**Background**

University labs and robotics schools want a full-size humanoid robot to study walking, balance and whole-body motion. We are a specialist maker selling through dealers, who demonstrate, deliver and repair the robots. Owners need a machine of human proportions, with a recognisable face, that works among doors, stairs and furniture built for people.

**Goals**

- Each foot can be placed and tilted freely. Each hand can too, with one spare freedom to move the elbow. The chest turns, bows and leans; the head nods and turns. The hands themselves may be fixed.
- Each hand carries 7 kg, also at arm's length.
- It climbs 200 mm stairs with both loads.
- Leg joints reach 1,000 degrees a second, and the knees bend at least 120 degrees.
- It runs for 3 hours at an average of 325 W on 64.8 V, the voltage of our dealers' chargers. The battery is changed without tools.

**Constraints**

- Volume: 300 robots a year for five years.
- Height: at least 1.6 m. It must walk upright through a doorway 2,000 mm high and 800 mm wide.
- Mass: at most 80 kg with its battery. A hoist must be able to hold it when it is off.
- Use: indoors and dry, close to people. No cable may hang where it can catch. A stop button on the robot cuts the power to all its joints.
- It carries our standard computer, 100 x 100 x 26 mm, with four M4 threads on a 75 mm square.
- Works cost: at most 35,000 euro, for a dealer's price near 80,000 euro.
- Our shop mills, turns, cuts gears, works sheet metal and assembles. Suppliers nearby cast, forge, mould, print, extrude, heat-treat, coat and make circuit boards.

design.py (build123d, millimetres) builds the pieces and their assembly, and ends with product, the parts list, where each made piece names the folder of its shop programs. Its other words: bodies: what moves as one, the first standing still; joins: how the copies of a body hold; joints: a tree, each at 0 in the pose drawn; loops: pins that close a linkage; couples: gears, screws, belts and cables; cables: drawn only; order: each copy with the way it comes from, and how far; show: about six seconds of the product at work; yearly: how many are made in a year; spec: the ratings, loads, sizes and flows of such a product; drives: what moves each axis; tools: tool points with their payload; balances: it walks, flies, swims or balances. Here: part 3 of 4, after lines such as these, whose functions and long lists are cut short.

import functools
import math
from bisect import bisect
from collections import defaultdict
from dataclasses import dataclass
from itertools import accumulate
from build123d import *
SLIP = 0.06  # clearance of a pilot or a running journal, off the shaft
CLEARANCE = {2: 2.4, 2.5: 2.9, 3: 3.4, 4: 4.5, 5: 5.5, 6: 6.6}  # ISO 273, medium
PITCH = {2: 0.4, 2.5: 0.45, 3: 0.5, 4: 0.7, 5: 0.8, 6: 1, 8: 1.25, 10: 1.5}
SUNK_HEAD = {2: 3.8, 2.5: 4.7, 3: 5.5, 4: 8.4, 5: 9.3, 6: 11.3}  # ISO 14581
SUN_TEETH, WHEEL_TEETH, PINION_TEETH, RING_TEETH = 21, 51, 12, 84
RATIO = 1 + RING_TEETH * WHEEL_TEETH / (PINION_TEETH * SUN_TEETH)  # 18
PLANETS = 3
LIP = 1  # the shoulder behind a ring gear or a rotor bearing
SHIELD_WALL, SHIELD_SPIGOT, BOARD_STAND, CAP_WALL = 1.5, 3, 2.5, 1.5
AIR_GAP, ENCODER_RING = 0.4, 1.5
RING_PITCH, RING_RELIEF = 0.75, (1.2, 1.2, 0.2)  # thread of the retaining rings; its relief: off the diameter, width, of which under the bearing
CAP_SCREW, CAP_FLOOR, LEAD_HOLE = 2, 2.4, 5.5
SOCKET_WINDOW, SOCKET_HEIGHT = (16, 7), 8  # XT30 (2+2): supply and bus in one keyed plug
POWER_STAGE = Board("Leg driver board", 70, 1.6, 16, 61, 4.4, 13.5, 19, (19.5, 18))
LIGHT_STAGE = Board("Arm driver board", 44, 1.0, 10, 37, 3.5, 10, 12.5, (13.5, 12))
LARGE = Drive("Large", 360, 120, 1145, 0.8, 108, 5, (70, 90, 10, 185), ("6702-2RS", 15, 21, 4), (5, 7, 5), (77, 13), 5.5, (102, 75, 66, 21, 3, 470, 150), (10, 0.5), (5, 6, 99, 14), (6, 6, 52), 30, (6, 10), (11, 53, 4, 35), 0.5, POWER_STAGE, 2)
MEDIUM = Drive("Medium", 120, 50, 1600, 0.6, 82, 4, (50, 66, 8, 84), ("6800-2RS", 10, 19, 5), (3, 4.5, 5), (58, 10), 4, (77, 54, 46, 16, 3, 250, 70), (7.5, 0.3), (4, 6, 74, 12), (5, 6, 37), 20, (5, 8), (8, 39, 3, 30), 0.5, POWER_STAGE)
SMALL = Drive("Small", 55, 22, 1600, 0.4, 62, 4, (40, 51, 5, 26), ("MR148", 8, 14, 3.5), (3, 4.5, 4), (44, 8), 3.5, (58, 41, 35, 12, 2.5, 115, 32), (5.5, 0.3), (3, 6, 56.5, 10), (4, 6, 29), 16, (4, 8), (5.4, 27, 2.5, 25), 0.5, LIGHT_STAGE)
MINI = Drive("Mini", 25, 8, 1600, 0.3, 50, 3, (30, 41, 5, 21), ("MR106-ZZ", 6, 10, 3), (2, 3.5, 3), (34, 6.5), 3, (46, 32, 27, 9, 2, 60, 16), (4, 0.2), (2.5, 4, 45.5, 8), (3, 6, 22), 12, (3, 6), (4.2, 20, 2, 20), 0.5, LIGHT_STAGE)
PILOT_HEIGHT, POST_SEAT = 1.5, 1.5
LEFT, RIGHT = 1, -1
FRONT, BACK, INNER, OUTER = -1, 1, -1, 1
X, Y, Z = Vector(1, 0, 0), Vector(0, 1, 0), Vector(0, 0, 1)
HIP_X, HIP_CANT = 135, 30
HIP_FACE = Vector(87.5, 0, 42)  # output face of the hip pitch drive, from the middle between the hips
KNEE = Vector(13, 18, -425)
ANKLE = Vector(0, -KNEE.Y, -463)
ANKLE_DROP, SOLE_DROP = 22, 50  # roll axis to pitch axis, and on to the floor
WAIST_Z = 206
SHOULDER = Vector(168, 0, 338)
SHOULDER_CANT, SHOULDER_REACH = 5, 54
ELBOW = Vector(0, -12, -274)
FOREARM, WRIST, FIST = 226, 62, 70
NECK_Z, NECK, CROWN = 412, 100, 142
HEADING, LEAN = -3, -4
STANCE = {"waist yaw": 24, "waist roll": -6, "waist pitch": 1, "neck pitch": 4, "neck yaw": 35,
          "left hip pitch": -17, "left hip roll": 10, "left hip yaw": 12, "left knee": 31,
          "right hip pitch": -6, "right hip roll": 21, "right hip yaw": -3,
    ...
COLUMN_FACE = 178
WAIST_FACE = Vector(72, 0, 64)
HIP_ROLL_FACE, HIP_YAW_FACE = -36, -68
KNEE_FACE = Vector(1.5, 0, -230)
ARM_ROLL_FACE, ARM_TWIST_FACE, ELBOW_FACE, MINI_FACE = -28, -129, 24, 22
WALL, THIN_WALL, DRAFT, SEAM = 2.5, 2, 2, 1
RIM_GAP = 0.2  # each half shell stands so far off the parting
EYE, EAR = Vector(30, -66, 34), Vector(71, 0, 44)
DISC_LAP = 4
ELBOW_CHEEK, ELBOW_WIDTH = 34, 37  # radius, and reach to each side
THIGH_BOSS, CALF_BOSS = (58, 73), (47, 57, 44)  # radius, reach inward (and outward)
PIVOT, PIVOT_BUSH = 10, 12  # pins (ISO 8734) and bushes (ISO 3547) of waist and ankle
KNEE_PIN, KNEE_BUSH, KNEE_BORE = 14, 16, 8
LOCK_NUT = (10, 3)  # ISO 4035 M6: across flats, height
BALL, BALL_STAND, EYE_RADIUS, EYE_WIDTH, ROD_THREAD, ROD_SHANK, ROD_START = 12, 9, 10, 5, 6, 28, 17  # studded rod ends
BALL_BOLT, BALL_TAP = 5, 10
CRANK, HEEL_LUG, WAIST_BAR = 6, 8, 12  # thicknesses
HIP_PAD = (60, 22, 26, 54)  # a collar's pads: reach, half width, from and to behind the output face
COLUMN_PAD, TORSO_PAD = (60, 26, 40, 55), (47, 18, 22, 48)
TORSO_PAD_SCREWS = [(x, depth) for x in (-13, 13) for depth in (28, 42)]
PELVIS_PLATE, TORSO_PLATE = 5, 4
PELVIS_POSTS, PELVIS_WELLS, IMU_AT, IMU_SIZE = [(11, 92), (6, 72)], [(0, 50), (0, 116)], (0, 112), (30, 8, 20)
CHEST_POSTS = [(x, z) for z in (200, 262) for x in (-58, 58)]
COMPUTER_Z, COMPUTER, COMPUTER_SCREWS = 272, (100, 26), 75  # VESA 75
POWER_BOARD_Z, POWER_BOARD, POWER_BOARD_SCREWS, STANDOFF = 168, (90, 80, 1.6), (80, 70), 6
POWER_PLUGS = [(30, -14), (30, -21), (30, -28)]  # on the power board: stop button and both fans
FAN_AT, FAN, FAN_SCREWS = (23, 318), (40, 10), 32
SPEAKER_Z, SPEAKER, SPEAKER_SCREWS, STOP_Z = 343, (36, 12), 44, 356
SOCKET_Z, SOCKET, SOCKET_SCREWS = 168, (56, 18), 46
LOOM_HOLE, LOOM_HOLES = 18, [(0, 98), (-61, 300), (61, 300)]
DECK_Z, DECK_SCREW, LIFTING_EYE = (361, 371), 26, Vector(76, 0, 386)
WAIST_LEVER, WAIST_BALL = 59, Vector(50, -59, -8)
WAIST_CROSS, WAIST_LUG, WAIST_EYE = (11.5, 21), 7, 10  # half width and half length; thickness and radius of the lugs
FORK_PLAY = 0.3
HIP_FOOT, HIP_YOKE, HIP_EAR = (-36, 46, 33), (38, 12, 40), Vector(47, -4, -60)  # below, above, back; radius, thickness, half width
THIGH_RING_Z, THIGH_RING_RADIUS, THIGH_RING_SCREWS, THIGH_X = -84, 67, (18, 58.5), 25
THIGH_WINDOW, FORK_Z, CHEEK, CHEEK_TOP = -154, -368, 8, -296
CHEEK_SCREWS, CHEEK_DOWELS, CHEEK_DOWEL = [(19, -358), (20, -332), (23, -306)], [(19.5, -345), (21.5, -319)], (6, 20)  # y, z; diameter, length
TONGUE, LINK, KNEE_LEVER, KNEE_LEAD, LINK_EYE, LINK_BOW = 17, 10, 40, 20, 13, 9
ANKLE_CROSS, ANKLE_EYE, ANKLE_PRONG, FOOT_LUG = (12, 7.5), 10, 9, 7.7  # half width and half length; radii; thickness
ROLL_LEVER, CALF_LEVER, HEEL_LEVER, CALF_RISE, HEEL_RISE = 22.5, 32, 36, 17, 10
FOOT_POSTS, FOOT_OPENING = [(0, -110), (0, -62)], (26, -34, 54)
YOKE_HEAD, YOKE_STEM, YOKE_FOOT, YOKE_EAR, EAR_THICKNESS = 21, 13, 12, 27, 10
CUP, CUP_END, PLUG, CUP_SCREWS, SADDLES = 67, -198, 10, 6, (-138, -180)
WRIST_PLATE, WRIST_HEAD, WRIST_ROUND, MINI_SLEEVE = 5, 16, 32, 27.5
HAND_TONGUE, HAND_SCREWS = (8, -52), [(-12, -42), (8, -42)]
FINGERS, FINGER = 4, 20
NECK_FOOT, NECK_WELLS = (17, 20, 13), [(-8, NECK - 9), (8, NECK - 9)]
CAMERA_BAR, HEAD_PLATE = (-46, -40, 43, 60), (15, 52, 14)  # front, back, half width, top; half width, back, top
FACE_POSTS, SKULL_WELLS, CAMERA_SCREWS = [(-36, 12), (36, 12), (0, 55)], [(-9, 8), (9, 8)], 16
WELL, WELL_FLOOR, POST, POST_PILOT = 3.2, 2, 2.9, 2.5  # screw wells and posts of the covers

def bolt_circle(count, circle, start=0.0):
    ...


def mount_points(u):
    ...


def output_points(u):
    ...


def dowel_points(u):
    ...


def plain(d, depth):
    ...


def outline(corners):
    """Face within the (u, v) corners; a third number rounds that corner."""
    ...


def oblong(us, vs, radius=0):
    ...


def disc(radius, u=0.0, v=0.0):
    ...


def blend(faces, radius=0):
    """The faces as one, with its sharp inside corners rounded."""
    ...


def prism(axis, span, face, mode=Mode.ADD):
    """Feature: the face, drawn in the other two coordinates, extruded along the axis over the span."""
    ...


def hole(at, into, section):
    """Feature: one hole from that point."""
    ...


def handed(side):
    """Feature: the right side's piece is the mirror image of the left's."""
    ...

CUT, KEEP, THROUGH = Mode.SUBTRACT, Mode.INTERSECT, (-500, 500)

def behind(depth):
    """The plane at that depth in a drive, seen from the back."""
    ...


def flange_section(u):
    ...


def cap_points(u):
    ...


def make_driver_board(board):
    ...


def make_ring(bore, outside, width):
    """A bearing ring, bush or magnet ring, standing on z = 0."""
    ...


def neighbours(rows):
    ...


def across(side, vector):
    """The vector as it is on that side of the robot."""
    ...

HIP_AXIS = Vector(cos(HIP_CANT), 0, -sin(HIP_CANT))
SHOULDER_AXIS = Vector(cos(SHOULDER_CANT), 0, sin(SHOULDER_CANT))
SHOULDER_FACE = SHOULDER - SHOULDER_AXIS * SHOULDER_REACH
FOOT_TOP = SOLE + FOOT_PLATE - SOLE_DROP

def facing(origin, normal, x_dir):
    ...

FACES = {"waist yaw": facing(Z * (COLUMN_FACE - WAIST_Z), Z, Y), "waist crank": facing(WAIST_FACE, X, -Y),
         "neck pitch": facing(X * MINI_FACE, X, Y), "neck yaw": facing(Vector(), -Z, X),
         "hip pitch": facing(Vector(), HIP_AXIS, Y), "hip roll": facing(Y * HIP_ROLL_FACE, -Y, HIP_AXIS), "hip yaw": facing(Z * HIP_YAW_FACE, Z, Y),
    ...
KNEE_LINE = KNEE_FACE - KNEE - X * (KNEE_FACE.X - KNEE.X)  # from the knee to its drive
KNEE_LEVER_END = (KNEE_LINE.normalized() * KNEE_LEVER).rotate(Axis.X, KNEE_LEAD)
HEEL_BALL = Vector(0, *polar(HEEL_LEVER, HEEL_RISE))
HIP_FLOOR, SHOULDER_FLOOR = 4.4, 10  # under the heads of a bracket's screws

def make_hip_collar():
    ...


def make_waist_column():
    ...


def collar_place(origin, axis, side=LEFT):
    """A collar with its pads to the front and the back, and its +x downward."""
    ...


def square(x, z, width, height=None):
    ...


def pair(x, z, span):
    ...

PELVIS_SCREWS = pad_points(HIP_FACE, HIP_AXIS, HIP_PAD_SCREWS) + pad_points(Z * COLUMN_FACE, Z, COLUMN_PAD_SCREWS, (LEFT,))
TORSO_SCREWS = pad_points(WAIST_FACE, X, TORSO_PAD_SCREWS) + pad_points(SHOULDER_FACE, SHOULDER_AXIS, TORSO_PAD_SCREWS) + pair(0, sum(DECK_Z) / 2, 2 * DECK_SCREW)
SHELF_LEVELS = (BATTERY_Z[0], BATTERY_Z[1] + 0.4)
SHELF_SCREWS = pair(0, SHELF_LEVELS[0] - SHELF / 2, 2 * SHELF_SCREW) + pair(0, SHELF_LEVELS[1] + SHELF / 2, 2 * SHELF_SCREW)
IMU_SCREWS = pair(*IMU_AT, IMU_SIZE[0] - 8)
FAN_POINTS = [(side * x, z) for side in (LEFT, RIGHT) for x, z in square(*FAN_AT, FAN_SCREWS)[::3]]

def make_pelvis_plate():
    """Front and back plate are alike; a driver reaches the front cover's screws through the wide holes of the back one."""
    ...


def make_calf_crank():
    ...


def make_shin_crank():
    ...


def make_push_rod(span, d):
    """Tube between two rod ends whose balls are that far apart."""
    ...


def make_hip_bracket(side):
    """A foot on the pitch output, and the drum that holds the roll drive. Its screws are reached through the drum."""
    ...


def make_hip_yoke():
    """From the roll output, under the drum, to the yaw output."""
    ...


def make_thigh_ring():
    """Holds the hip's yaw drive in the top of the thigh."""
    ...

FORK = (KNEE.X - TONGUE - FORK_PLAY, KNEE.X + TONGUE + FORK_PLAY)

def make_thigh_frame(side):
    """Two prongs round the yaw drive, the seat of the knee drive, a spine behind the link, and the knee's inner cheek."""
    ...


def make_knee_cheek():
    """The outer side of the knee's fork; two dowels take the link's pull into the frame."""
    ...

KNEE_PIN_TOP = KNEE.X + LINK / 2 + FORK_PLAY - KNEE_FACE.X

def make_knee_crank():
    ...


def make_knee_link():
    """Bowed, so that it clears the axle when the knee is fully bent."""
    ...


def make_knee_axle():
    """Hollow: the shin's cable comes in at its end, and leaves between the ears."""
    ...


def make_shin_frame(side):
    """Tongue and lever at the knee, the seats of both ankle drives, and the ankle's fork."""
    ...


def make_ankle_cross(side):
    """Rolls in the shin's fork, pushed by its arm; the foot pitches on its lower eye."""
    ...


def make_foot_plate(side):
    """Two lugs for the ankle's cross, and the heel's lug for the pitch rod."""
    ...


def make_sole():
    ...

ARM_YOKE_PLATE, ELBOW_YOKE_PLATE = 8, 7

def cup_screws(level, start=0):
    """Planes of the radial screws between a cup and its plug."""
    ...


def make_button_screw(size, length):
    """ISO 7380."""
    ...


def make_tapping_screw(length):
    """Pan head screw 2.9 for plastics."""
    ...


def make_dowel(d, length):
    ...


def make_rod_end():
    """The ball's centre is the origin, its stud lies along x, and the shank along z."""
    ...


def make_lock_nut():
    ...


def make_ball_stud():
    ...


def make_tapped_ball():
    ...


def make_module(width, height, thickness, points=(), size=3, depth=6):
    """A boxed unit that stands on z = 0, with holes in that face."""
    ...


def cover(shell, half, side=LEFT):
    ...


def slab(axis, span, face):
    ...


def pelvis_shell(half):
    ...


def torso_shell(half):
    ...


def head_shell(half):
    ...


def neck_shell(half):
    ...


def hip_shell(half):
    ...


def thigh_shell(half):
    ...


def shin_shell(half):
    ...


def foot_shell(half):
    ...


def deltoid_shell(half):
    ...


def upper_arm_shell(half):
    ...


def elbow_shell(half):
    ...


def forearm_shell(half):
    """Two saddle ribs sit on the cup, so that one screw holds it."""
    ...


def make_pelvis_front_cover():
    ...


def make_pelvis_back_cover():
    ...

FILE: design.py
def make_hip_back_cover():
    return cover(hip_shell, BACK)


def make_inner_thigh_cover(side):
    return cover(thigh_shell, INNER, side)


def make_outer_thigh_cover(side):
    return cover(thigh_shell, OUTER, side)


def make_inner_shin_cover(side):
    return cover(shin_shell, INNER, side)


def make_outer_shin_cover(side):
    return cover(shin_shell, OUTER, side)


def make_foot_cover():
    return cover(foot_shell, OUTER)


def make_front_deltoid_cover(side):
    return cover(deltoid_shell, FRONT, side)


def make_back_deltoid_cover(side):
    return cover(deltoid_shell, BACK, side)


def make_inner_arm_cover(side):
    return cover(upper_arm_shell, INNER, side)


def make_outer_arm_cover(side):
    return cover(upper_arm_shell, OUTER, side)


def make_inner_elbow_cover(side):
    return cover(elbow_shell, INNER, side)


def make_outer_elbow_cover(side):
    return cover(elbow_shell, OUTER, side)


def make_forearm_cover():
    return cover(forearm_shell, OUTER)


def dome(rise, corners):
    """A spherical crown from the axis to the first (radius, z) corner, and on round the others."""
    line = [(r, 0, z) for r, z in (*corners, (0, corners[-1][1]), (0, rise))]
    return Solid.revolve(Face(Wire([Edge.make_tangent_arc(line[-1], X, line[0]), *Wire.make_polygon(line, close=False).edges()])), 360, Axis.Z)


def disc_form(d, rise):
    """The outside of a black disc with its spigot, and the room under it."""
    rim, spigot = d / 2, d / 2 - DISC_LAP - 0.1
    return (dome(rise, [(rim - 0.02, 1.5), (rim, 0), (spigot, 0), (spigot - 0.05, -2)]),
            dome(rise - THIN_WALL, [(spigot - 1.3, 0.2), (spigot - 1.15, -3)]))


def make_disc(d, rise):
    """Domed black cap of an ear, an elbow or a knee drive."""
    outside, room = disc_form(d, rise)
    with BuildPart() as cap:
        add(outside)
        add(room, mode=CUT)
    return cap.part


def make_fist(side):
    """The fixed hand: back and palm, four curled fingers, and the thumb across them."""
    (half, end), cheek = HAND_TONGUE, MINI_FACE + WRIST_PLATE + 4
    fingers = []
    for k in range(FINGERS):
        start, short = (k - FINGERS / 2) * FINGER, (1, 0, 1.5, 5)[k]
        curl = slab("y", (start - 0.4, start + FINGER + 0.4), outline([(24 - short, -26, 9), (27 - short, short - FIST, 15), (-39 + short, short + 2 - FIST, 15), (-38 + short, -32, 12)]))
        fingers.append(curl.fillet(7, curl.faces().filter_by(Axis.Y).edges()))
    palm = slab("y", (-37, 37), outline([(24, 24, 23), (29, -48, 14), (-32, -48, 12), (-31, -10, 20), (-24, 24, 23)]))
    thumb = slab("z", (-42, -19), outline([(-8, -48, 10.5), (-52, -46, 22), (-53, 8, 10.5), (-30, 8, 10.5), (-8, -24, 10.5)]))
    with BuildPart() as fist:
        add([palm.fillet(9, palm.faces().filter_by(Axis.Y).edges()), thumb.fillet(10, thumb.faces().filter_by(Axis.Z).edges()), *fingers])
        prism("y", (-cheek, cheek), blend([oblong((-70, 70), (-16, 40)), disc(MINI_SLEEVE + 1)]), CUT)
        prism("y", (0.7 - MINI_FACE, MINI.nose + MINI.case - MINI_FACE + 0.3), outline([(-half, end - 1), (half + 0.3, end - 1), (half + 0.3, -33), (half + 8, -22), (-half - 8, -22), (-half, -33)]), CUT)
        for y, z in HAND_SCREWS:
            hole((-half - 4, y, z), X, [(8, -50), (8, 0), *plain(CLEARANCE[4], 4)])
        handed(side)
    return fist.part


SIDES = {LEFT: "left", RIGHT: "right"}
# axis, the link that it moves, its place on the link before, its direction
SPINE = [("waist yaw", "column", Z * WAIST_Z, Z), ("waist roll", "waist cross", Vector(), -Y), ("waist pitch", "torso", Vector(), X),
         ("neck pitch", "neck", Z * NECK_Z, X), ("neck yaw", "head", Z * NECK, Z)]
LEG = [("hip pitch", "hip", HIP_FACE, HIP_AXIS), ("hip roll", "hip yoke", X * HIP_X - HIP_FACE, -Y), ("hip yaw", "thigh", Vector(), Z),
       ("knee", "shin", KNEE, X), ("ankle roll", "ankle", ANKLE, -Y), ("ankle pitch", "foot", -Z * ANKLE_DROP, X)]
ARM = [("shoulder pitch", "shoulder", SHOULDER_FACE, SHOULDER_AXIS), ("shoulder roll", "deltoid", SHOULDER - SHOULDER_FACE, -Y), ("shoulder yaw", "upper arm", Vector(), Z),
       ("elbow", "elbow yoke", ELBOW, -X), ("forearm roll", "forearm", -Y * ELBOW.Y, Z), ("wrist pitch", "wrist", -Z * FOREARM, X), ("wrist yaw", "hand", -Z * WRIST, -Y)]


def chain(root, links, side=None):
    """(axis, link before, link, place, direction) down one limb."""
    word, out = f"{SIDES[side]} " if side else "", []
    for name, link, at, direction in links:
        out.append((word + name, root, word + link, across(side or LEFT, at), across(side or LEFT, direction) * (side or LEFT)))
        root = word + link
    return out


AXES = chain("pelvis", SPINE) + [axis for side in SIDES for axis in chain("pelvis", LEG, side) + chain("torso", ARM, side)]


def link_places(angles, height=0.0):
    places = {"pelvis": Pos(Z=height) * Rot(Z=HEADING) * Rot(Y=LEAN)}
    for name, before, link, at, direction in AXES:
        places[link] = places[before] * Pos(at) * Location((0, 0, 0), direction, angles.get(name, 0))
    return places


def root_of(function, low, high):
    """Where the function passes through zero between the two values."""
    rising = function(high) > function(low)
    for _ in range(32):
        middle = (low + high) / 2
        low, high = (low, middle) if (function(middle) > 0) == rising else (middle, high)
    return low


def with_level_soles(right_knee):
    angles = STANCE | {"right knee": right_knee}
    places = link_places(angles)
    for word in SIDES.values():
        shin = Plane(places[f"{word} shin"])
        outward = shin.x_dir.Z if word == "left" else -shin.x_dir.Z
        angles |= {f"{word} ankle roll": math.degrees(math.atan2(-outward, shin.z_dir.Z)), f"{word} ankle pitch": -math.degrees(math.asin(shin.y_dir.Z))}
    return angles


def step_between_feet(right_knee):
    places = link_places(with_level_soles(right_knee))
    return places["right foot"].position.Z - places["left foot"].position.Z


ANGLES = with_level_soles(root_of(step_between_feet, 15, 90))
LINKS = link_places(ANGLES, SOLE_DROP - link_places(ANGLES)["left foot"].position.Z)


# ================================================================ the parts list, filled as the robot is put together
PLACES, BODIES = defaultdict(list), defaultdict(list)
JOINS, GEAR_JOINTS, COUPLES, MOTORS = [], [], [], []


def put(piece, body, place):
    """One more copy of the piece, on that body; gives its name."""
    PLACES[piece].append(place)
    BODIES[body].append(f"{piece}-{len(PLACES[piece])}")
    return BODIES[body][-1]


def point(place, at=(0, 0, 0)):
    return list((place * Pos(at)).position)


def way(place, along=(0, 0, 1)):
    return list((place * Pos(along)).position - place.position)


def step(copies, place, along=(0, 0, 1), travel=80):
    """A step of the order of assembly: the copies come from that direction of the place."""
    return {"put": [copies] if isinstance(copies, str) else list(copies), "from": way(place, along), "travel": travel}


def sunk_screws(body, face, points, size, length):
    """Countersunk screws driven into the face; gives their step."""
    return step([put(f"Sunk screw M{size}x{length}", body, face * Pos(x, y, -0.2)) for x, y in points], face, travel=length + 1)


def cap_screws(body, face, points, size, length):
    return step([put(f"Cap screw M{size}x{length}", body, face * Pos(x, y)) for x, y in points], face, travel=length + 1)


def drive_unit(u, joint, fixed, moving, case, output, sense=1):
    """All pieces of one drive, built aside as the group named for its joint. case and output are the places of housing and
    output flange; sense is -1 where the output turns left-handed about the drive's axis as the joint's value grows."""
    x, y, _ = way(case.inverse() * output, (1, 0, 0))
    angle = math.degrees(math.atan2(y, x))
    rotor, spun, front, back = f"{joint} rotor", case * Rot(Z=RATIO * angle), (0, 0, 1), (0, 0, -1)

    def part(name, body, place, depth=0.0):
        return put(f"{u.name} {name}", body, place * Pos(Z=-depth))

    housing, ring, stator, shield, cap = (part(name, fixed, case) for name in ("housing", "ring gear", "stator", "end shield", "drive cap"))
    flange, cage, tube, retainer = (part(name, moving, output) for name in ("output flange", "planet cage", "cable tube", "retaining ring"))
    sun, hub, magnets = part("sun shaft", rotor, spun), part("rotor hub", rotor, spun), part("magnet ring", rotor, spun, u.stack_back)
    rollers = [part("output bearing outer ring", fixed, case, u.roller_back), part("output bearing inner ring", moving, output, u.roller_back)]
    first, second = ([part("rotor bearing outer ring", body, case, depth), part("rotor bearing inner ring", rotor, case, depth)]
                     for body, depth in ((moving, u.cage_back), (fixed, u.case + SHIELD_WALL - LIP)))
    rotor_code = part("rotor encoder ring", rotor, spun, u.board_front - u.gap)
    output_code = part("output encoder ring", moving, output, u.board_back + u.gap + ENCODER_RING)
    dowels = [part("output dowel", moving, output * Pos(x, y), u.dowel[0] - u.nose) for x, y in dowel_points(u)]
    JOINS.extend([dowel, flange, "press"] for dowel in dowels)
    board = put(u.board.name, fixed, case * behind(u.board_front).location)
    JOINS.extend([[ring, housing, "press"], [rollers[0], housing, "press"], [rollers[1], flange, "press"], [tube, flange, "glue"],
                  [stator, housing, "glue"], [shield, housing, "press"], [hub, sun, "press"], [magnets, hub, "glue"], [first[0], cage, "press"], [first[1], sun, "press"],
                  [second[0], shield, "press"], [second[1], sun, "press"], [rotor_code, sun, "glue"], [output_code, tube, "glue"]])
    pinions, wheels, front_bushes, back_bushes, planets = [], [], [], [], []
    for k in range(PLANETS):
        planet, pin = f"{joint} planet {k + 1}", output * Rot(Z=k * 360 / PLANETS) * Pos(u.orbit, 0)
        rolled = pin * Rot(Z=-angle * RING_TEETH / PINION_TEETH)
        pinions.append(part("planet pinion", planet, rolled))
        wheels.append(part("planet wheel", planet, rolled))
        front_bushes.append(part("planet bearing", moving, pin, u.roller_back + LIP))
        back_bushes.append(part("planet bearing", moving, pin, u.cage_front + u.bush[2]))
        JOINS.extend([[wheels[k], pinions[k], "glue"], [front_bushes[k], flange, "press"], [back_bushes[k], cage, "press"]])
        GEAR_JOINTS.append({"name": planet, "type": "hinge", "on": moving, "moves": planet, "at": point(pin, (0, 0, -u.ring_back)), "axis": way(case)})
        COUPLES.append({"follows": planet, "drive": joint, "ratio": -sense * RING_TEETH / PINION_TEETH, "between": [pinions[k], ring], "planet": True})
        planets.append({"group": planet, "steps": [{"put": [pinions[k]]}, step(wheels[k], case, back, 15)]})
    GEAR_JOINTS.append({"name": rotor, "type": "hinge", "on": fixed, "moves": rotor, "at": point(case, (0, 0, -u.stack_back)), "axis": way(case)})
    COUPLES.append({"follows": rotor, "drive": joint, "ratio": sense * RATIO, "between": [sun, wheels[0]], "planet": True})
    MOTORS.append((joint, u, stator, magnets))
    return [*planets,
            {"group": f"{joint} output", "steps": [{"put": [flange]}, step(rollers, case, front, 20), step(retainer, case, front, 12), step(dowels, case, front, 10), step(front_bushes, case, back, 10)]},
            {"group": f"{joint} cage", "steps": [{"put": [cage]}, step(back_bushes, case, front, 30)]},
            {"group": rotor, "steps": [{"put": [sun]}, step(first, case, back), step(hub, case, back), step(magnets, case, back), step(second, case, back)]},
            {"group": joint, "steps": [{"put": [housing]}, step(ring, case, front), step(f"@{joint} output", case, front), *(step("@" + p["group"], case, back) for p in planets),
                                       step(f"@{joint} cage", case, back), sunk_screws(moving, output * behind(u.cage_back).location, bolt_circle(PLANETS, u.post[1], 60), *u.post[2:]),
                                       *(step(copy, case, back) for copy in (stator, "@" + rotor, shield, rotor_code, tube, board, output_code, cap)),
                                       cap_screws(fixed, case * behind(u.board_back + CAP_FLOOR).location, cap_points(u), CAP_SCREW, 8)]}]


def made(name, material, finish, **more):
    return {name: {"folder": name.lower().replace(" ", "_"), "material": material, "finish": finish, **more}}


def threads(plane, points, size, depth):
    """Tapped holes of a bought unit."""
    return [{"male": False, "d": size, "pitch": PITCH[size], "from": point(plane.location, (x, y, 0)), "to": point(plane.location, (x, y, -depth))} for x, y in points]


ALLOY, SHAFT_STEEL = "aluminium 7075-T6", "alloy steel 42CrMo4"
SILVER, BLACK = "#b9c3c9 paint", "black plastic"

def drive_pieces(u):
    """The parts list of one size of drive."""
    motor = f"frameless inner-rotor PMSM motor {u.motor[0]} x {u.motor[3]}, 65 V, {u.peak / RATIO / 0.95:.1f} N m peak, with thermistor"
    roller = "thin crossed roller bearing {} x {} x {}".format(*u.roller)
    ball = "ball bearing {}, {} x {} x {}".format(*u.ball)
    pieces = {}
    for name in ("housing", "planet cage", "end shield"):
        pieces |= made(f"{u.name} {name}", ALLOY, "aluminium")
    for name in ("rotor hub", "ring gear", "planet pinion", "planet wheel", "sun shaft"):
        pieces |= made(f"{u.name} {name}", SHAFT_STEEL, "steel")
    for name, male, ends in (("output flange", True, (u.nose, flange_section(u)[4][1])), ("retaining ring", False, (u.nose - u.gap, u.proud))):
        thread = {"male": male, "d": u.roller[0], "pitch": RING_PITCH, "from": [0, 0, ends[0]], "to": [0, 0, ends[1]]}
        pieces |= made(f"{u.name} {name}", SHAFT_STEEL, "steel", threads=[thread])
    pieces |= made(f"{u.name} cable tube", "stainless steel 304", "stainless steel") | made(f"{u.name} drive cap", "PC-ABS V0", BLACK)
    bought = {"stator": {"bought": motor, "finish": "copper", "grams": u.motor[5]},
              "magnet ring": {"bought": motor, "finish": "blackened steel", "grams": u.motor[6]},
              "output bearing outer ring": {"bought": roller, "finish": "steel", "grams": round(0.55 * u.roller[3])},
              "output bearing inner ring": {"bought": roller, "finish": "steel", "grams": round(0.45 * u.roller[3])},
              "rotor bearing outer ring": {"bought": ball, "finish": "steel", "material": "bearing steel 100Cr6"},
              "rotor bearing inner ring": {"bought": ball, "finish": "steel", "material": "bearing steel 100Cr6"},
              "planet bearing": {"bought": "PTFE-lined steel bush ISO 3547 {} x {} x {}".format(*u.bush), "finish": "steel", "material": "steel"},
              "output dowel": {"bought": "hardened dowel ISO 8734 {} x {}".format(*u.dowel), "finish": "steel", "material": "steel"},
              "rotor encoder ring": {"bought": f"eight-pole NdFeB ring magnet for an encoder, {u.ball[1]} x {u.board.magnets[0]} x {ENCODER_RING}", "finish": "nickel", "material": "steel"},
              "output encoder ring": {"bought": f"diametral NdFeB ring magnet for an absolute encoder, {u.tube[0]} x {u.board.magnets[1]} x {ENCODER_RING}", "finish": "nickel", "material": "steel"}}
    return pieces | {f"{u.name} {name}": entry for name, entry in bought.items()}


def screw_size(name):
    size, length = name.split()[-1].lstrip("M").split("x")
    return float(size), float(length)


def screw_pieces():
    pieces = {}
    for name in PLACES:
        for kind, standard in (("Cap screw", "ISO4762"), ("Button screw", "ISO7380"), ("Tapping screw", "TAPPING")):
            if name.startswith(kind):
                pieces[name] = {"bought": f"{standard} {name.split()[-1]}"}
        if name.startswith("Sunk screw"):
            size, length = screw_size(name)
            pieces[name] = {"bought": f"countersunk screw ISO 14581 {name.split()[-1]}, 10.9", "finish": "zinc steel", "material": "steel",
                            "threads": [{"male": True, "d": size, "pitch": PITCH[size], "from": [0, 0, (size - SUNK_HEAD[size]) / 2], "to": [0, 0, -length]}]}
    return pieces


def copies(name, piece):
    return [place * piece for place in PLACES[name]]


# ================================================================ the robot, put together from the pelvis outward
ORDER, LINKAGE_JOINTS, LOOPS, CASES = [], [], [], {}
AXIS = {axis[0]: axis[1:] for axis in AXES}


def sided(side, plane):
    """The plane's place on that side; what stands on it is symmetric about its x axis."""
    return facing(*(across(side or LEFT, v) for v in (plane.origin, plane.z_dir, plane.x_dir))).location


def named(side, name):
    return f"{SIDES[side]} {name}" if side else name


def fit(piece, link, come_from, place=Location(), travel=80):
    """Puts a piece on a link as the next step; gives the copy."""
    copy = put(piece[0].upper() + piece[1:], link, LINKS[link] * place)
    ORDER.append(step(copy, LINKS[link], come_from, travel))
    return copy


def standing(at, normal):
    return Plane(at, z_dir=normal).location


def screw(piece, link, normal, points, above=0.0, well=0):
    """Drives screws whose heads bear so far above those points of a link."""
    ORDER.append(step([put(piece, link, LINKS[link] * standing(Vector(at) + normal * above, normal)) for at in points], LINKS[link], normal, screw_size(piece)[1] + 1 + well))


def at_depth(y, points):
    return [(x, y, z) for x, z in points]


def housing_screws(u, link, case):
    return sunk_screws(link, case * Pos(Z=u.seat), mount_points(u), u.mount[0], u.mount[3])


def output_screws(u, link, output, piece, thickness):
    face = output * Pos(Z=u.nose + thickness - 0.2 * piece.startswith("Sunk"))
    return step([put(piece, link, face * Pos(x, y)) for x, y in output_points(u)], face, travel=screw_size(piece)[1] + 1)


def direct_drive(u, side, name, housed_beyond=False, clocked=0, shared_yoke=False):
    """The drive that is an axis's own bearing; its housing is on the link before, or on the one beyond. Under a yoke that both sides share,
    the dowels stand as on the left. Gives the places of housing and output."""
    joint = named(side, name)
    before, link, at, direction = AXIS[joint]
    face = sided(side, FACES[name]) * Pos(Z=-u.nose)
    ends = [(before, LINKS[before] * Pos(at) * face * Rot(Z=clocked)), (link, LINKS[link] * (FACES[name].offset(-u.nose).location if shared_yoke else face))]
    (fixed, case), (moving, output) = ends[::-1] if housed_beyond else ends
    sense = round(Vector(way(face)).dot(direction)) * (-1 if housed_beyond else 1)
    ORDER.extend(drive_unit(u, joint, fixed, moving, case, output, sense))
    CASES[joint] = (u, fixed, moving, case)
    return case, output


def seated_drive(u, side, name, **more):
    """A drive goes into its seat from behind, and is screwed to the ring."""
    case, output = direct_drive(u, side, name, **more)
    ORDER.extend([step("@" + named(side, name), case, -Z), housing_screws(u, AXIS[named(side, name)][0], case)])
    return output


def crank_drive(u, side, name, link, angle):
    """A drive that works a crank, turned by that angle. Gives the places of housing and output."""
    joint, case = named(side, name), LINKS[link] * sided(side, FACES[name]) * Pos(Z=-u.nose)
    ORDER.extend(drive_unit(u, joint, link, joint, case, case * Rot(Z=angle)))
    LINKAGE_JOINTS.append({"name": joint, "type": "hinge", "on": link, "moves": joint, "at": point(case), "axis": way(case)})
    CASES[joint] = (u, link, joint, case)
    return case, case * Rot(Z=angle)


def crank_angle(face, ball, target, span):
    """The angle at which a crank's ball lies a rod's length from the target."""
    return root_of(lambda angle: ((face * Rot(Z=angle) * Pos(ball)).position - target.position).length - span, -70, 70)


def push_rod(piece, name, crank_body, upper, link, lower, lug):
    """A rod with its two ends: one ball's stud is screwed into a crank, the other ball is bolted to a lug of that thickness. Each place's z leads along the stud to the ball."""
    span = lower.position - upper.position
    along, start = span.normalized(), ROD_START + (span.length - round(span.length)) / 2
    steps = [{"put": [put(piece, name, standing(upper.position + along * start, along))]}]
    for kind, body, ball, inward in (("Ball stud", crank_body, upper, along), ("Tapped ball", link, lower, -along)):
        stud = Vector(way(ball))
        eye = facing(ball.position, inward, stud - inward * stud.dot(inward)).location
        steps += [step(put("Lock nut", name, eye * Pos(Z=start - LOCK_NUT[1])), eye, -Z, 15), step([put("Rod end", name, eye), put(kind, body, ball)], eye, -Z, 15)]
    LINKAGE_JOINTS.append({"name": name, "type": "ball", "on": crank_body, "moves": name, "at": point(upper), "axis": list(along)})
    LOOPS.append({"between": [name, link], "type": "ball", "at": point(lower), "axis": way(lower)})
    ORDER.extend([{"group": name, "steps": steps}, step("@" + name, upper, travel=8),
                  cap_screws(link, lower * behind(BALL_STAND + lug).location, [(0, 0)], BALL_BOLT, math.ceil(lug) + 8)])


def collared(u, piece, link, joint, case, place):
    """A drive in its collar, built aside."""
    ORDER.append({"group": f"{joint} unit", "steps": [{"put": [put(piece, link, LINKS[link] * place)]}, step("@" + joint, case, -Z), housing_screws(u, link, case)]})
    return f"@{joint} unit"


def pressed(piece, link, into, at, normal, travel=30):
    """A bush or pin that stands at that point along the normal, and is pressed in from that side."""
    JOINS.append([fit(piece, link, normal, standing(at, normal), travel), into, "press"])
    return JOINS[-1][0]


def screwed_cover(piece, link, shell, half, side=LEFT, turned=0, screws="Button screw M3x8"):
    """A cover goes on along its pull, and the screws into its wells."""
    form, about = shell(half), lambda v: across(side, v).rotate(Axis.Z, turned)
    copy = fit(piece, link, about(form.pull), Rot(Z=turned), 130)
    if form.wells:
        screw(screws, link, about(form.pull), [about(at) for at in form.wells], WELL_FLOOR, 60)
    return copy


def build_pelvis():
    depth = HIP_PAD[0] + PELVIS_PLATE
    ORDER.append({"put": [put("Pelvis plate", "pelvis", LINKS["pelvis"])]})
    outputs = {}
    for u, side, name, piece, place in [(LARGE, side, "hip pitch", "Hip collar", collar_place(HIP_FACE, HIP_AXIS, side)) for side in SIDES] + [
            (MEDIUM, None, "waist yaw", "Waist column", collar_place(Z * COLUMN_FACE, Z))]:
        case, outputs[side] = direct_drive(u, side, name)
        ORDER.append(step(collared(u, piece, "pelvis", named(side, name), case, place), LINKS["pelvis"], Y, 130))
    screw("Sunk screw M5x12", "pelvis", -Y, at_depth(-depth, PELVIS_SCREWS), -0.2)
    fit("Pelvis plate", "pelvis", Y, Rot(Z=180))
    screw("Sunk screw M5x12", "pelvis", Y, at_depth(depth, PELVIS_SCREWS), -0.2)
    fit("Inertial sensor", "pelvis", -Y, facing((IMU_AT[0], -depth, IMU_AT[1]), -Y, X).location)
    screw("Cap screw M3x12", "pelvis", -Y, at_depth(-depth, IMU_SCREWS), IMU_SIZE[1])
    screwed_cover("Pelvis front cover", "pelvis", pelvis_shell, FRONT)
    screw("Tapping screw 2.9x13", "pelvis", Y, at_depth(-HIP_PAD[0], PELVIS_POSTS))
    screwed_cover("Pelvis back cover", "pelvis", pelvis_shell, BACK)
    return outputs


CALF_BALL, SHIN_BALL, WAIST_CRANK_BALL = Vector(CALF_LEVER, 0, CRANK + BALL_STAND), Vector(ROLL_LEVER, 0, CRANK + BALL_STAND), Vector(WAIST_LEVER, 0, -BALL_STAND)
ROLL_BALL = Vector(-ROLL_LEVER, BALL_STAND, 0)
PITCH_ROD = ((FACES["calf crank"].location * Rot(Z=CALF_RISE) * Pos(CALF_BALL)).position - (ANKLE - Z * ANKLE_DROP + HEEL_BALL)).length
ROLL_ROD = (FACES["shin crank"].from_local_coords(SHIN_BALL) - ANKLE - ROLL_BALL).length
WAIST_ROD = (FACES["waist crank"].from_local_coords(WAIST_CRANK_BALL) - WAIST_BALL).length


def build_hip(side, pitch_output):
    hip, yoke, thigh = (named(side, link) for link in ("hip", "hip yoke", "thigh"))
    fit(named(side, "hip bracket"), hip, across(side, HIP_AXIS))
    ORDER.append(output_screws(LARGE, hip, pitch_output, "Button screw M6x16", HIP_FLOOR))
    roll_output = seated_drive(LARGE, side, "hip roll", shared_yoke=True)
    case, output = direct_drive(LARGE, side, "hip yaw", housed_beyond=True)
    unit = collared(LARGE, "Thigh ring", thigh, named(side, "hip yaw"), case, Location())
    frame = put(named(side, "thigh frame").capitalize(), thigh, LINKS[thigh])
    ORDER[-1]["steps"] += [step(frame, case, -Z), sunk_screws(thigh, LINKS[thigh] * Pos(Z=HIP_YAW_FACE - 1), square(0, 0, *(2 * v for v in THIGH_RING_SCREWS)), 5, 25),
                           step(put("Hip yoke", yoke, LINKS[yoke]), output), output_screws(LARGE, yoke, output, "Button screw M6x16", HIP_FLOOR)]
    ORDER.extend([step(unit, roll_output, travel=110), output_screws(LARGE, yoke, roll_output, "Sunk screw M6x25", HIP_YOKE[1])])
    return frame


def build_knee(side, frame):
    thigh, shin, crank_body, link_body, out = *(named(side, link) for link in ("thigh", "shin", "knee crank", "knee link")), X * side
    case, output = crank_drive(LARGE, side, "knee crank", thigh, side * (Z.get_angle(KNEE_LEVER_END) + ANGLES[named(side, "knee")]))
    pin = output * Pos(KNEE_LEVER, 0, LARGE.nose)
    ORDER.extend([step("@" + crank_body, case, -Z, 30), housing_screws(LARGE, thigh, case), step(put("Knee crank", crank_body, output * Pos(Z=LARGE.nose)), output),
                  output_screws(LARGE, crank_body, output, "Sunk screw M6x16", CRANK)])
    lower = LINKS[shin] * Pos(KNEE_LEVER_END)
    place = facing(lower.position, way(LINKS[thigh], X), way(LINKS[thigh], KNEE_LINE)).location
    link, bone = put("Knee link", link_body, place), put(named(side, "shin frame").capitalize(), shin, LINKS[shin])
    eyes = [put("Knee bush", link_body, place * Pos(x, 0, -LINK / 2)) for x in (0, KNEE_LINE.length)]
    ears = [put("Knee bush", shin, LINKS[shin] * standing(X * half * (TONGUE - LINK), X * half)) for half in (INNER, OUTER)]
    lever_pin = put("Knee lever pin", shin, lower * standing(-X * (TONGUE - 1), X))
    ORDER.extend([{"group": link_body, "steps": [{"put": [link]}, step(eyes, place, travel=12)]},
                  {"group": shin, "steps": [{"put": [bone]}, step(ears[0], place, -Z, 12), step(ears[1], place, Z, 12), step("@" + link_body, place, X), step(lever_pin, place, travel=40)]},
                  step("@" + shin, output)])
    ORDER.append(step(put("Crank pin washer", crank_body, pin * Pos(Z=KNEE_PIN_TOP)), pin))
    ORDER.append(step(put("Button screw M6x16", crank_body, pin * Pos(Z=KNEE_PIN_TOP + 1.6)), pin))
    cheek = fit("Knee cheek", thigh, out, Pos(out * (FORK[1] + CHEEK / 2)))
    screw("Button screw M6x20", thigh, out, [(side * FORK[1], y, z) for y, z in CHEEK_SCREWS], CHEEK)
    for y, z in CHEEK_DOWELS:
        JOINS.append([pressed("Cheek dowel", thigh, frame, (side * (FORK[1] + CHEEK - CHEEK_DOWEL[1]), y, z), out), cheek, "press"])
    axle = fit("Knee axle", thigh, out, facing(across(side, KNEE), out, (0, 1, -1)).location)
    JOINS.extend([*([eye, link, "press"] for eye in eyes), *([part, bone, "press"] for part in (*ears, lever_pin)), [axle, frame, "press"], [axle, cheek, "press"]])
    LINKAGE_JOINTS.append({"name": link_body, "type": "hinge", "on": crank_body, "moves": link_body, "at": point(place, X * KNEE_LINE.length), "axis": way(place)})
    LOOPS.append({"between": [link_body, shin], "at": point(place), "axis": way(place)})
    return bone


def build_ankle(side, bone):
    shin, ankle, foot = (named(side, link) for link in ("shin", "ankle", "foot"))
    cross = put(named(side, "ankle cross").capitalize(), ankle, LINKS[ankle])
    bushes = [put("Long pivot bush", ankle, LINKS[ankle] * standing(centre - along * ANKLE_CROSS[1], along)) for centre, along in ((Vector(), Y), (-Z * ANKLE_DROP, X))]
    JOINS.extend([bush, cross, "press"] for bush in bushes)
    ORDER.extend([{"group": ankle, "steps": [{"put": [cross]}, step(bushes[0], LINKS[ankle], Y, 20), step(bushes[1], LINKS[ankle], X, 25)]}, step("@" + ankle, LINKS[shin], -Z)])
    pressed("Ankle roll pin", shin, bone, ANKLE + Y * 14, -Y)
    plate, sole = put(named(side, "foot plate").capitalize(), foot, LINKS[foot]), put("Sole", foot, LINKS[foot] * Pos(Z=-SOLE_DROP))
    screws = [put("Tapping screw 2.9x13", foot, LINKS[foot] * standing((x, y, FOOT_TOP - 4), -Z)) for x, y in FOOT_POSTS]
    JOINS.append([sole, plate, "glue"])
    ORDER.extend([{"group": foot, "steps": [{"put": [plate]}, step(put("Foot cover", foot, LINKS[foot]), LINKS[foot]), step(screws, LINKS[foot], -Z, 20), step(sole, LINKS[foot], -Z)]},
                  step("@" + foot, LINKS[foot], -Z)])
    pressed("Pitch pin", foot, plate, -X * side * 20, X * side, 45)
    for u, name, ball, span, rod_name, link, target, lug in ((MINI, "shin crank", SHIN_BALL, ROLL_ROD, "roll rod", ankle, standing(across(side, ROLL_BALL), Y), ANKLE_CROSS[1]),
                                                             (MEDIUM, "calf crank", CALF_BALL, PITCH_ROD, "pitch rod", foot, standing(HEEL_BALL, X * side), HEEL_LUG)):
        body, lower = named(side, name), LINKS[link] * target
        case, output = crank_drive(u, side, name, shin, crank_angle(LINKS[shin] * sided(side, FACES[name]), ball, lower, span))
        face = output * Pos(Z=u.nose)
        ORDER.extend([step("@" + body, case, -Z, 50), housing_screws(u, shin, case), step(put(name.capitalize(), body, face), face, travel=20),
                      output_screws(u, body, output, f"Sunk screw M{u.output[0]}x{12 if u is MINI else 14}", CRANK)])
        push_rod(rod_name.capitalize(), named(side, rod_name), body, face * Pos(ball), link, lower, lug)


def build_leg(side, pitch_output):
    yoke, thigh, shin = (named(side, link) for link in ("hip yoke", "thigh", "shin"))
    build_ankle(side, build_knee(side, build_hip(side, pitch_output)))
    screwed_cover("Hip front cover", yoke, hip_shell, FRONT)
    screwed_cover("Hip back cover", yoke, hip_shell, BACK, screws="Tapping screw 2.9x22")
    inner = screwed_cover(named(side, "inner thigh cover"), thigh, thigh_shell, INNER, side)
    JOINS.append([fit("Thigh disc", thigh, -X * side, standing((-side * (THIGH_BOSS[1] + RIM_GAP), 0, KNEE_FACE.Z), -X * side), 20), inner, "glue"])
    screwed_cover(named(side, "outer thigh cover"), thigh, thigh_shell, OUTER, side)
    screwed_cover(named(side, "inner shin cover"), shin, shin_shell, INNER, side)
    screwed_cover(named(side, "outer shin cover"), shin, shin_shell, OUTER, side)


def build_waist(yaw_output):
    width, length = WAIST_CROSS
    yoke = fit("Waist yoke", "column", Z)
    ORDER.append(output_screws(MEDIUM, "column", yaw_output, "Sunk screw M5x14", CRANK))
    for along in (Y, -Y):
        pressed("Pivot bush", "column", yoke, along * (length + FORK_PLAY), along)
    cross = fit("Waist cross", "waist cross", Z)
    pressed("Pitch pin", "waist cross", cross, -X * 20, X, 45)
    for along in (Y, -Y):
        pressed("Waist roll pin", "waist cross", cross, along * 6, along, 50)
    for side in SIDES:
        body, lower = named(side, "waist crank"), LINKS["column"] * standing(across(side, WAIST_BALL), -Y)
        case, output = crank_drive(MEDIUM, side, "waist crank", "torso", crank_angle(LINKS["torso"] * sided(side, FACES["waist crank"]), WAIST_CRANK_BALL, lower, WAIST_ROD))
        unit, face = collared(MEDIUM, "Waist collar", "torso", body, case, collar_place(WAIST_FACE, X, side)), output * Pos(Z=MEDIUM.nose)
        bush = put("Pivot bush", "torso", LINKS["torso"] * standing(X * side * (width + FORK_PLAY), X * side))
        JOINS.append([bush, ORDER[-1]["steps"][0]["put"][0], "press"])
        ORDER[-1]["steps"].append(step(bush, case, -Z, 10))
        ORDER.extend([step(unit, case), step(put("Waist crank", body, face), face), output_screws(MEDIUM, body, output, "Sunk screw M5x14", CRANK)])
        push_rod("Waist rod", named(side, "waist rod"), body, face * Pos(WAIST_CRANK_BALL) * Rot(X=180), "column", lower, WAIST_BAR)


def build_torso():
    inside, depth, outputs = TORSO_PAD[0], TORSO_PAD[0] + TORSO_PLATE, {}

    def on_plate(piece, half, x, z, above=0.0):
        return fit(piece, "torso", Y * half, facing((x, half * (depth + above), z), Y * half, X).location, 40)

    plate = fit("Torso front plate", "torso", Z)
    JOINS.extend([fit("Grommet", "torso", -Y, standing(at, -Y), 10), plate, "snap"] for at in at_depth(-inside, LOOM_HOLES))
    waist_screws = 2 * len(TORSO_PAD_SCREWS)
    screw("Sunk screw M4x10", "torso", -Y, at_depth(-depth, TORSO_SCREWS[:waist_screws]), -0.2)
    for side in SIDES:
        case, outputs[side] = direct_drive(MEDIUM, side, "shoulder pitch")
        ORDER.append(step(collared(MEDIUM, "Shoulder collar", "torso", named(side, "shoulder pitch"), case, collar_place(SHOULDER_FACE, SHOULDER_AXIS, side)), LINKS["torso"], Y))
    fit("Neck base", "torso", Z)
    screw("Sunk screw M4x10", "torso", -Y, at_depth(-depth, TORSO_SCREWS[waist_screws:]), -0.2)
    for level, roll in zip(SHELF_LEVELS, (0, 180)):
        fit("Battery rail", "torso", Y, Pos(Z=level) * Rot(Y=roll), 100)
    fit("Battery socket", "torso", Y, facing((0, -inside, SOCKET_Z), Y, X).location)
    screw("Sunk screw M3x10", "torso", -Y, at_depth(-depth, SHELF_SCREWS + pair(0, SOCKET_Z, SOCKET_SCREWS)), -0.2)
    on_plate("Computer", FRONT, 0, COMPUTER_Z)
    screw("Sunk screw M4x10", "torso", Y, at_depth(-inside, square(0, COMPUTER_Z, COMPUTER_SCREWS)), -0.2)
    corners = square(0, POWER_BOARD_Z, *POWER_BOARD_SCREWS)
    for x, z in corners:
        on_plate("Standoff", FRONT, x, z)
    on_plate("Power board", FRONT, 0, POWER_BOARD_Z, STANDOFF)
    screw("Button screw M3x6", "torso", -Y, at_depth(-depth, corners), STANDOFF + POWER_BOARD[2])
    on_plate("Loudspeaker", FRONT, 0, SPEAKER_Z)
    screw("Button screw M3x8", "torso", -Y, at_depth(-depth, pair(0, SPEAKER_Z, SPEAKER_SCREWS)), 4)
    fit("Torso back plate", "torso", Y)
    screw("Sunk screw M4x10", "torso", Y, at_depth(depth, TORSO_SCREWS), -0.2)
    screw("Button screw M3x10", "torso", Y, at_depth(depth, SHELF_SCREWS))
    for side in SIDES:
        on_plate("Fan", BACK, side * FAN_AT[0], FAN_AT[1])
    screw("Cap screw M3x14", "torso", Y, at_depth(depth, FAN_POINTS), FAN[1])
    on_plate("Stop button", BACK, 0, STOP_Z)
    return outputs


def build_head():
    pitch_output = seated_drive(MINI, None, "neck pitch")
    case, output = direct_drive(MINI, None, "neck yaw", housed_beyond=True)
    front, back, *_ = CAMERA_BAR
    frame = put("Head frame", "head", LINKS["head"])
    sensors = [put(piece, "head", LINKS["head"] * facing((x, front, EYE.Z), -Y, X).location) for piece, x in (("Camera", EYE.X), ("Camera", -EYE.X), ("Microphone array", 0))]
    JOINS.append([sensors[2], frame, "glue"])
    bar = LINKS["head"] * facing(Y * back, Y, -X).location
    ORDER.append({"group": "head", "steps": [
        {"put": [frame]}, step(sensors, LINKS["head"], -Y), cap_screws("head", bar, [p for side in SIDES for p in pair(side * EYE.X, EYE.Z, CAMERA_SCREWS)], 2, 10),
        step("@neck yaw", case, -Z), housing_screws(MINI, "head", case), step(put("Neck yoke", "neck", LINKS["neck"]), output),
        output_screws(MINI, "neck", output, "Cap screw M3x20", NECK_FOOT[2])]})
    ORDER.extend([step("@head", pitch_output, travel=20), output_screws(MINI, "neck", pitch_output, "Sunk screw M3x12", WRIST_PLATE)])
    for turned in (0, 180):
        screwed_cover("Neck cover", "neck", neck_shell, BACK, turned=turned)
    face = screwed_cover("Face", "head", head_shell, FRONT)
    screw("Tapping screw 2.9x13", "head", Y, at_depth(back, FACE_POSTS))
    screwed_cover("Skull", "head", head_shell, BACK)
    for side in SIDES:
        JOINS.append([fit("Ear disc", "head", X * side, standing(across(side, EAR + X * 0.33), X * side), 10), face, "glue"])


def close_torso():
    screwed_cover("Chest cover", "torso", torso_shell, FRONT)
    screw("Tapping screw 2.9x13", "torso", Y, at_depth(-TORSO_PAD[0], CHEST_POSTS))
    screwed_cover("Back cover", "torso", torso_shell, BACK)
    for side in SIDES:
        fit("Lifting eye", "torso", Z, Pos(across(side, LIFTING_EYE)), 40)
    JOINS.append([fit("Battery", "torso", Y, travel=160), "Torso back plate-1", "snap"])


def twist_unit(side, name, yoke_piece, yoke_place, onto, plate):
    """A twist drive in its cup, with the yoke on its output, goes onto the output before it. Gives the cup's place."""
    yoke_link, link, *_ = AXIS[named(side, name)]
    case, output = direct_drive(SMALL, side, name, housed_beyond=True)
    unit = collared(SMALL, "Arm cup", link, named(side, name), case, sided(side, FACES[name]))
    ORDER[-1]["steps"] += [step(put(yoke_piece, yoke_link, LINKS[yoke_link] * yoke_place), output), output_screws(SMALL, yoke_link, output, "Cap screw M4x20", YOKE_FOOT)]
    ORDER.extend([step(unit, onto, travel=20), output_screws(SMALL, yoke_link, onto, "Sunk screw M4x16", plate)])
    return case * Pos(Z=SMALL.nose)


def build_arm(side, pitch_output):
    shoulder, deltoid, arm, elbow, forearm, wrist, hand = (named(side, link) for _, link, *_ in ARM)
    radial, half_turn = cup_screws(CUP_END - ARM_TWIST_FACE + PLUG / 2), 0 if side == LEFT else 180
    fit("Shoulder bracket", shoulder, across(side, SHOULDER_AXIS), Pos(across(side, SHOULDER - SHOULDER_FACE)) * Rot(Y=half_turn - side * SHOULDER_CANT))
    ORDER.append(output_screws(MEDIUM, shoulder, pitch_output, "Cap screw M5x20", SHOULDER_FLOOR))
    cup = twist_unit(side, "shoulder yaw", "Shoulder yoke", Location(), seated_drive(SMALL, side, "shoulder roll", clocked=side * SHOULDER_CANT, shared_yoke=True), ARM_YOKE_PLATE)
    fit(named(side, "upper arm bracket"), arm, -Z, travel=15)
    ORDER.extend(sunk_screws(arm, cup * plane.location, [(0, 0)], 3, 10) for plane in radial)
    cup = twist_unit(side, "forearm roll", named(side, "elbow yoke").capitalize(), Rot(Z=90 * side), seated_drive(SMALL, side, "elbow"), ELBOW_YOKE_PLATE)
    fit("Forearm bracket", forearm, -Z, Rot(Z=half_turn), 15)
    ORDER.extend(sunk_screws(forearm, cup * plane.location, [(0, 0)], 3, 10) for k, plane in enumerate(radial) if k % 3)  # the covers' screws take the other two
    wrist_output = seated_drive(MINI, side, "wrist pitch")
    case, output = direct_drive(MINI, side, "wrist yaw", housed_beyond=True)
    unit = collared(MINI, "Hand frame", hand, named(side, "wrist yaw"), case, Location())
    palm = LINKS[hand] * facing(-X * side * (HAND_TONGUE[0] + 4), -X * side, Y).location
    ORDER[-1]["steps"] += [step(put(named(side, "wrist link").capitalize(), wrist, LINKS[wrist]), output), output_screws(MINI, wrist, output, "Sunk screw M3x12", WRIST_PLATE),
                           step(put(named(side, "fist").capitalize(), hand, LINKS[hand]), LINKS[hand], -Z), cap_screws(hand, palm, [(y, -side * z) for y, z in HAND_SCREWS], 4, 16)]
    ORDER.extend([step(unit, wrist_output, travel=60), output_screws(MINI, wrist, wrist_output, "Sunk screw M3x12", WRIST_PLATE)])
    screwed_cover(named(side, "front deltoid cover"), deltoid, deltoid_shell, FRONT, side)
    screwed_cover(named(side, "back deltoid cover"), deltoid, deltoid_shell, BACK, side, screws="Tapping screw 2.9x22")
    inner = screwed_cover(named(side, "inner arm cover"), arm, upper_arm_shell, INNER, side)
    JOINS.append([fit("Elbow disc", arm, -X * side, standing(ELBOW - X * side * (ELBOW_WIDTH + 1 + RIM_GAP), -X * side), 10), inner, "glue"])
    screwed_cover(named(side, "outer arm cover"), arm, upper_arm_shell, OUTER, side)
    screwed_cover(named(side, "outer elbow cover"), elbow, elbow_shell, OUTER, side)
    screwed_cover(named(side, "inner elbow cover"), elbow, elbow_shell, INNER, side, screws="Tapping screw 2.9x22")
    for turned in (0, 180):
        screwed_cover("Forearm cover", forearm, forearm_shell, OUTER, turned=turned, screws="Button screw M3x10")


def build_robot():
    outputs = build_pelvis()
    for side in SIDES:
        build_leg(side, outputs[side])
    build_waist(outputs[None])
    outputs = build_torso()
    build_head()
    close_torso()
    for side in SIDES:
        build_arm(side, outputs[side])


build_robot()


# ================================================================ the harness
def on(link, *points, side=None):
    """Points of a cable on a link."""
    body = link if link in LINKS else named(side, link)
    return [(body, Vector(point(LINKS[body], across(side or LEFT, at))), None) for at in points]


def through(joint, sense=1):
    """A cable's way through a drive's tube: from cap to output (1), or the other way (-1)."""
    u, fixed, moving, case = CASES[joint]
    ends = [(fixed, -u.length), (moving, u.nose + PILOT_HEIGHT)][::sense]
    return [(body, Vector(point(case, Z * z)), Vector(way(case)) * sense) for body, z in ends]


def socket(joint):
    u, fixed, _, case = CASES[joint]
    return [(fixed, Vector(point(case, (0, -u.board.socket, -u.board_back - SOCKET_HEIGHT))), Vector(way(case, -Y)))]


def cable(d, *stretches):
    points = [p for stretch in stretches for p in stretch]
    return {"d": d, "finish": "black rubber",
            "through": [[body, list(at), list((after[1] - before[1]).normalized() if along is None else along)] for (body, at, along), (before, after) in zip(points, neighbours(points))]}


def leg_cables(side):
    at, tube = functools.partial(on, side=side), lambda name, sense=1: through(named(side, name), sense)
    over_cap = [(HIP_AXIS * 6) * (1 - part) + (X * HIP_X - HIP_FACE) * part + Y * y for part, y in ((0, 10), (0, 30), (0.1, 37), (0.24, 41), (0.45, 46), (0.8, 50))]
    knee_branch, calf_branch = at("thigh", (36, 12, -212)), at("shin", (-21, -52, -145))
    return [cable(5, through("waist yaw")[:1], at("pelvis", (4, 0, 95)), tube("hip pitch"), at("hip", *over_cap), tube("hip roll"),
                  at("hip yoke", (0, -55, -14), (0, -58, -48), (0, -46, -61), (0, -10, -61)), tube("hip yaw", -1), at("thigh", (12, 0, -150.5), (31, 8, -152), (36, 14, -175)), knee_branch),
            cable(4, knee_branch, at("thigh", (24, 0, -230)), tube("knee crank", -1)),
            cable(4, knee_branch, at("thigh", (43, 0, -290), (44, 6, -380), (46, 15, -416), (38, 18, -425), (19, 18, -425), (13, 23, -430)),
                  at("shin", (0, 2, -20), (0, -16, -33), (-6, -22, -35), (-18, -22, -35), (-22, -46, -62), (-21, -61.8, -105)), calf_branch),
            cable(4, calf_branch, at("shin", (0, -54, -151), (24, -46, -140), (32, -24, -114)), tube("calf crank", -1)),
            cable(3, calf_branch, at("shin", (-8, -57, -172), (0, -57, -192)), socket(named(side, "shin crank")))]


def arm_cables(side):
    at, tube = functools.partial(on, side=side), lambda name, sense=1: through(named(side, name), sense)
    over_cap = [SHOULDER_AXIS * out + Y * y for out, y in ((17, 8), (19, 19), (26, 27), (44, 34))]
    return [cable(4, at("torso", (38, -62, 204), (55, -58, 222), (67, -57, 262), (62, -60, 290), (60, -49, 300), (52, -36, 302), (36, -18, 316)), tube("shoulder pitch"),
                  at("shoulder", *over_cap), tube("shoulder roll"),
                  at("deltoid", (0, -39.5, -10), (0, -39.5, -40), (0, -32, -48), (0, -14, -57), (0, 0, -100)), tube("shoulder yaw", -1),
                  at("upper arm", (-11, 0, -192), (-23, 0, -198), (-25, 10, -208), (-28, 10, -232), (-33.5, 0, -254), (-36, -9, -268)), tube("elbow"),
                  at("elbow yoke", (33.3, 2, -10), (33.3, 8, -40), (27, 9.6, -48), (12, 11, -58), (0, 12, -100)), tube("forearm roll", -1)),
            cable(3, tube("forearm roll", -1)[1:], at("forearm", (-10, -6 * side, -192), (-20, -11.5 * side, -199), (-28, -9 * side, -206), (-31, -3 * side, -219)), tube("wrist pitch"),
                  at("wrist", (29, -4, -9), (28.7, -13, -26), (24, -14, -31), (15, -15, -31), (14, -25, -31), (10, -29, -40), (2, -29, -56)), tube("wrist yaw", -1))]


def trunk_cables():
    crown, back_hole = through("neck yaw", -1)[1:], on("torso", (0, 56, 293), (0, 42, 293), (-53, -38, 297), (-59, -49, 297), (-60, -58, 282), (-70, -56, 240), (-46, -74, 208), (8, -76, 168))
    stop_plug, *fan_plugs = (on("torso", (x - 8, -72, POWER_BOARD_Z + z + 3), (x, -62, POWER_BOARD_Z + z)) for x, z in POWER_PLUGS)
    return [cable(6, on("torso", (0, -62, 132), (0, -60, 108), (0, -49, 98), (0, -41, 80), (0, -38, 32)), on("column", (14, -30, 17), (26, -16, 3), (21, -7, -15), (6, 0, -16)),
                  through("waist yaw", -1)),
            *(cable(3, on("torso", (0, -41, 80), (0, -16, 66), side=side), socket(named(side, "waist crank"))) for side in SIDES),
            cable(3, on("torso", (-50, -62, 306), (-59, -58, 304), (-59, -47, 304), (-40, -38, 312), (-38, -36, 345), (-45, -25, 366), (-37, -19, 380), (-29, -11, 394), (-31, -3, 406)),
                  through("neck pitch"), on("neck", (30, 0, 10), (29, 0, 48), (23, 0, 56), (8, 0, 64), (0, 0, 84)), through("neck yaw", -1)),
            *(cable(1.5, crown, on("head", (x / 4, -12, 57), (x, -31, 40), (x, -40, EYE.Z), (x, CAMERA_BAR[0], EYE.Z))) for x in (-EYE.X, 0, EYE.X)),
            cable(2, through("waist yaw", -1)[1:], on("pelvis", (6, -20, 104), (40, -52, 120), (44, -62, 122), (32, -69, 116), (IMU_SIZE[0] / 2, -69, IMU_AT[1]))),
            *(cable(5, on("torso", (x, -TORSO_PAD[0], SOCKET_Z), (x, -57, SOCKET_Z))) for x in (-4, 4)),
            cable(5, on("torso", (0, -62, 204), (0, -62, COMPUTER_Z - COMPUTER[0] / 2))),
            cable(2, on("torso", (24, -58, COMPUTER_Z + COMPUTER[0] / 2), (14, -58, SPEAKER_Z - 11))),
            *(cable(1.5, on("torso", (8, 56, FAN_AT[1] - FAN[0] / 2), side=side), back_hole, plug) for side, plug in zip(SIDES, fan_plugs)),
            cable(2, on("torso", (0, TORSO_PAD[0], STOP_Z), (0, 34, 345), (-20, 0, 305)), back_hole[2:], stop_plug)]


def drive_leads():
    """Where a chain leaves a drive's cap, a short lead goes to that drive's keyed socket. Inside, the wires of winding and thermistor go to the board."""
    leads = [cable(2.5, through(joint, -1)[1:], socket(joint)) for joint in CASES if not joint.endswith(("waist crank", "shin crank"))]
    for u, fixed, _, case in CASES.values():
        run = [(u.motor[1] / 2 + 1, u.case - 1.7), (u.board.leads + 2, u.case - 1.5), (u.board.leads, u.case + SHIELD_WALL), (u.board.leads - 2, u.board_front)]
        leads.append(cable(2, [(fixed, Vector(point(case, (0, r, -depth))), None) for r, depth in run]))
    return leads


if __name__ == "__main__":
    assembly = Compound(children=[
        *copies("Pelvis plate", make_pelvis_plate()),  # Pelvis plate
        *copies("Leg driver board", make_driver_board(POWER_STAGE)),  # Leg driver board
        *copies("Hip collar", make_hip_collar()),  # Hip collar
        *copies("Waist column", make_waist_column()),  # Waist column
        *copies("Inertial sensor", make_module(*IMU_SIZE[::2], IMU_SIZE[1], pair(0, 0, IMU_SIZE[0] - 8), CLEARANCE[3], IMU_SIZE[1])),  # Inertial sensor
        *copies("Pelvis front cover", make_pelvis_front_cover()),  # Pelvis front cover
        *copies("Tapping screw 2.9x13", make_tapping_screw(13)),  # Tapping screw 2.9x13
        *copies("Pelvis back cover", make_pelvis_back_cover()),  # Pelvis back cover
        *copies("Button screw M3x8", make_button_screw(3, 8)),  # Button screw M3x8
        *copies("Left hip bracket", make_hip_bracket(LEFT)),  # Left hip bracket
        *copies("Button screw M6x16", make_button_screw(6, 16)),  # Button screw M6x16
        *copies("Thigh ring", make_thigh_ring()),  # Thigh ring

        *copies("Left thigh frame", make_thigh_frame(LEFT)),  # Left thigh frame
        *copies("Hip yoke", make_hip_yoke()),  # Hip yoke
        *copies("Knee crank", make_knee_crank()),  # Knee crank
        *copies("Knee link", make_knee_link()),  # Knee link
        *copies("Left shin frame", make_shin_frame(LEFT)),  # Left shin frame
        *copies("Knee bush", make_ring(KNEE_PIN + SLIP, KNEE_BUSH, LINK)),  # Knee bush
        *copies("Knee lever pin", make_dowel(KNEE_PIN, 32)),  # Knee lever pin
        *copies("Crank pin washer", make_ring(6.4, 18, 1.6)),  # Crank pin washer
        *copies("Knee cheek", make_knee_cheek()),  # Knee cheek
        *copies("Button screw M6x20", make_button_screw(6, 20)),  # Button screw M6x20
        *copies("Cheek dowel", make_dowel(*CHEEK_DOWEL)),  # Cheek dowel
        *copies("Knee axle", make_knee_axle()),  # Knee axle
        *copies("Left ankle cross", make_ankle_cross(LEFT)),  # Left ankle cross
        *copies("Long pivot bush", make_ring(PIVOT + SLIP, PIVOT_BUSH, 2 * ANKLE_CROSS[1])),  # Long pivot bush
        *copies("Ankle roll pin", make_dowel(PIVOT, 28)),  # Ankle roll pin
        *copies("Left foot plate", make_foot_plate(LEFT)),  # Left foot plate
        *copies("Sole", make_sole()),  # Sole
        *copies("Foot cover", make_foot_cover()),  # Foot cover
        *copies("Pitch pin", make_dowel(PIVOT, 40)),  # Pitch pin
        *copies("Arm driver board", make_driver_board(LIGHT_STAGE)),  # Arm driver board
        *copies("Shin crank", make_shin_crank()),  # Shin crank
        *copies("Roll rod", make_push_rod(ROLL_ROD, 8)),  # Roll rod
        *copies("Lock nut", make_lock_nut()),  # Lock nut
        *copies("Rod end", make_rod_end()),  # Rod end
        *copies("Ball stud", make_ball_stud()),  # Ball stud
        *copies("Tapped ball", make_tapped_ball()),  # Tapped ball
        *copies("Calf crank", make_calf_crank()),  # Calf crank
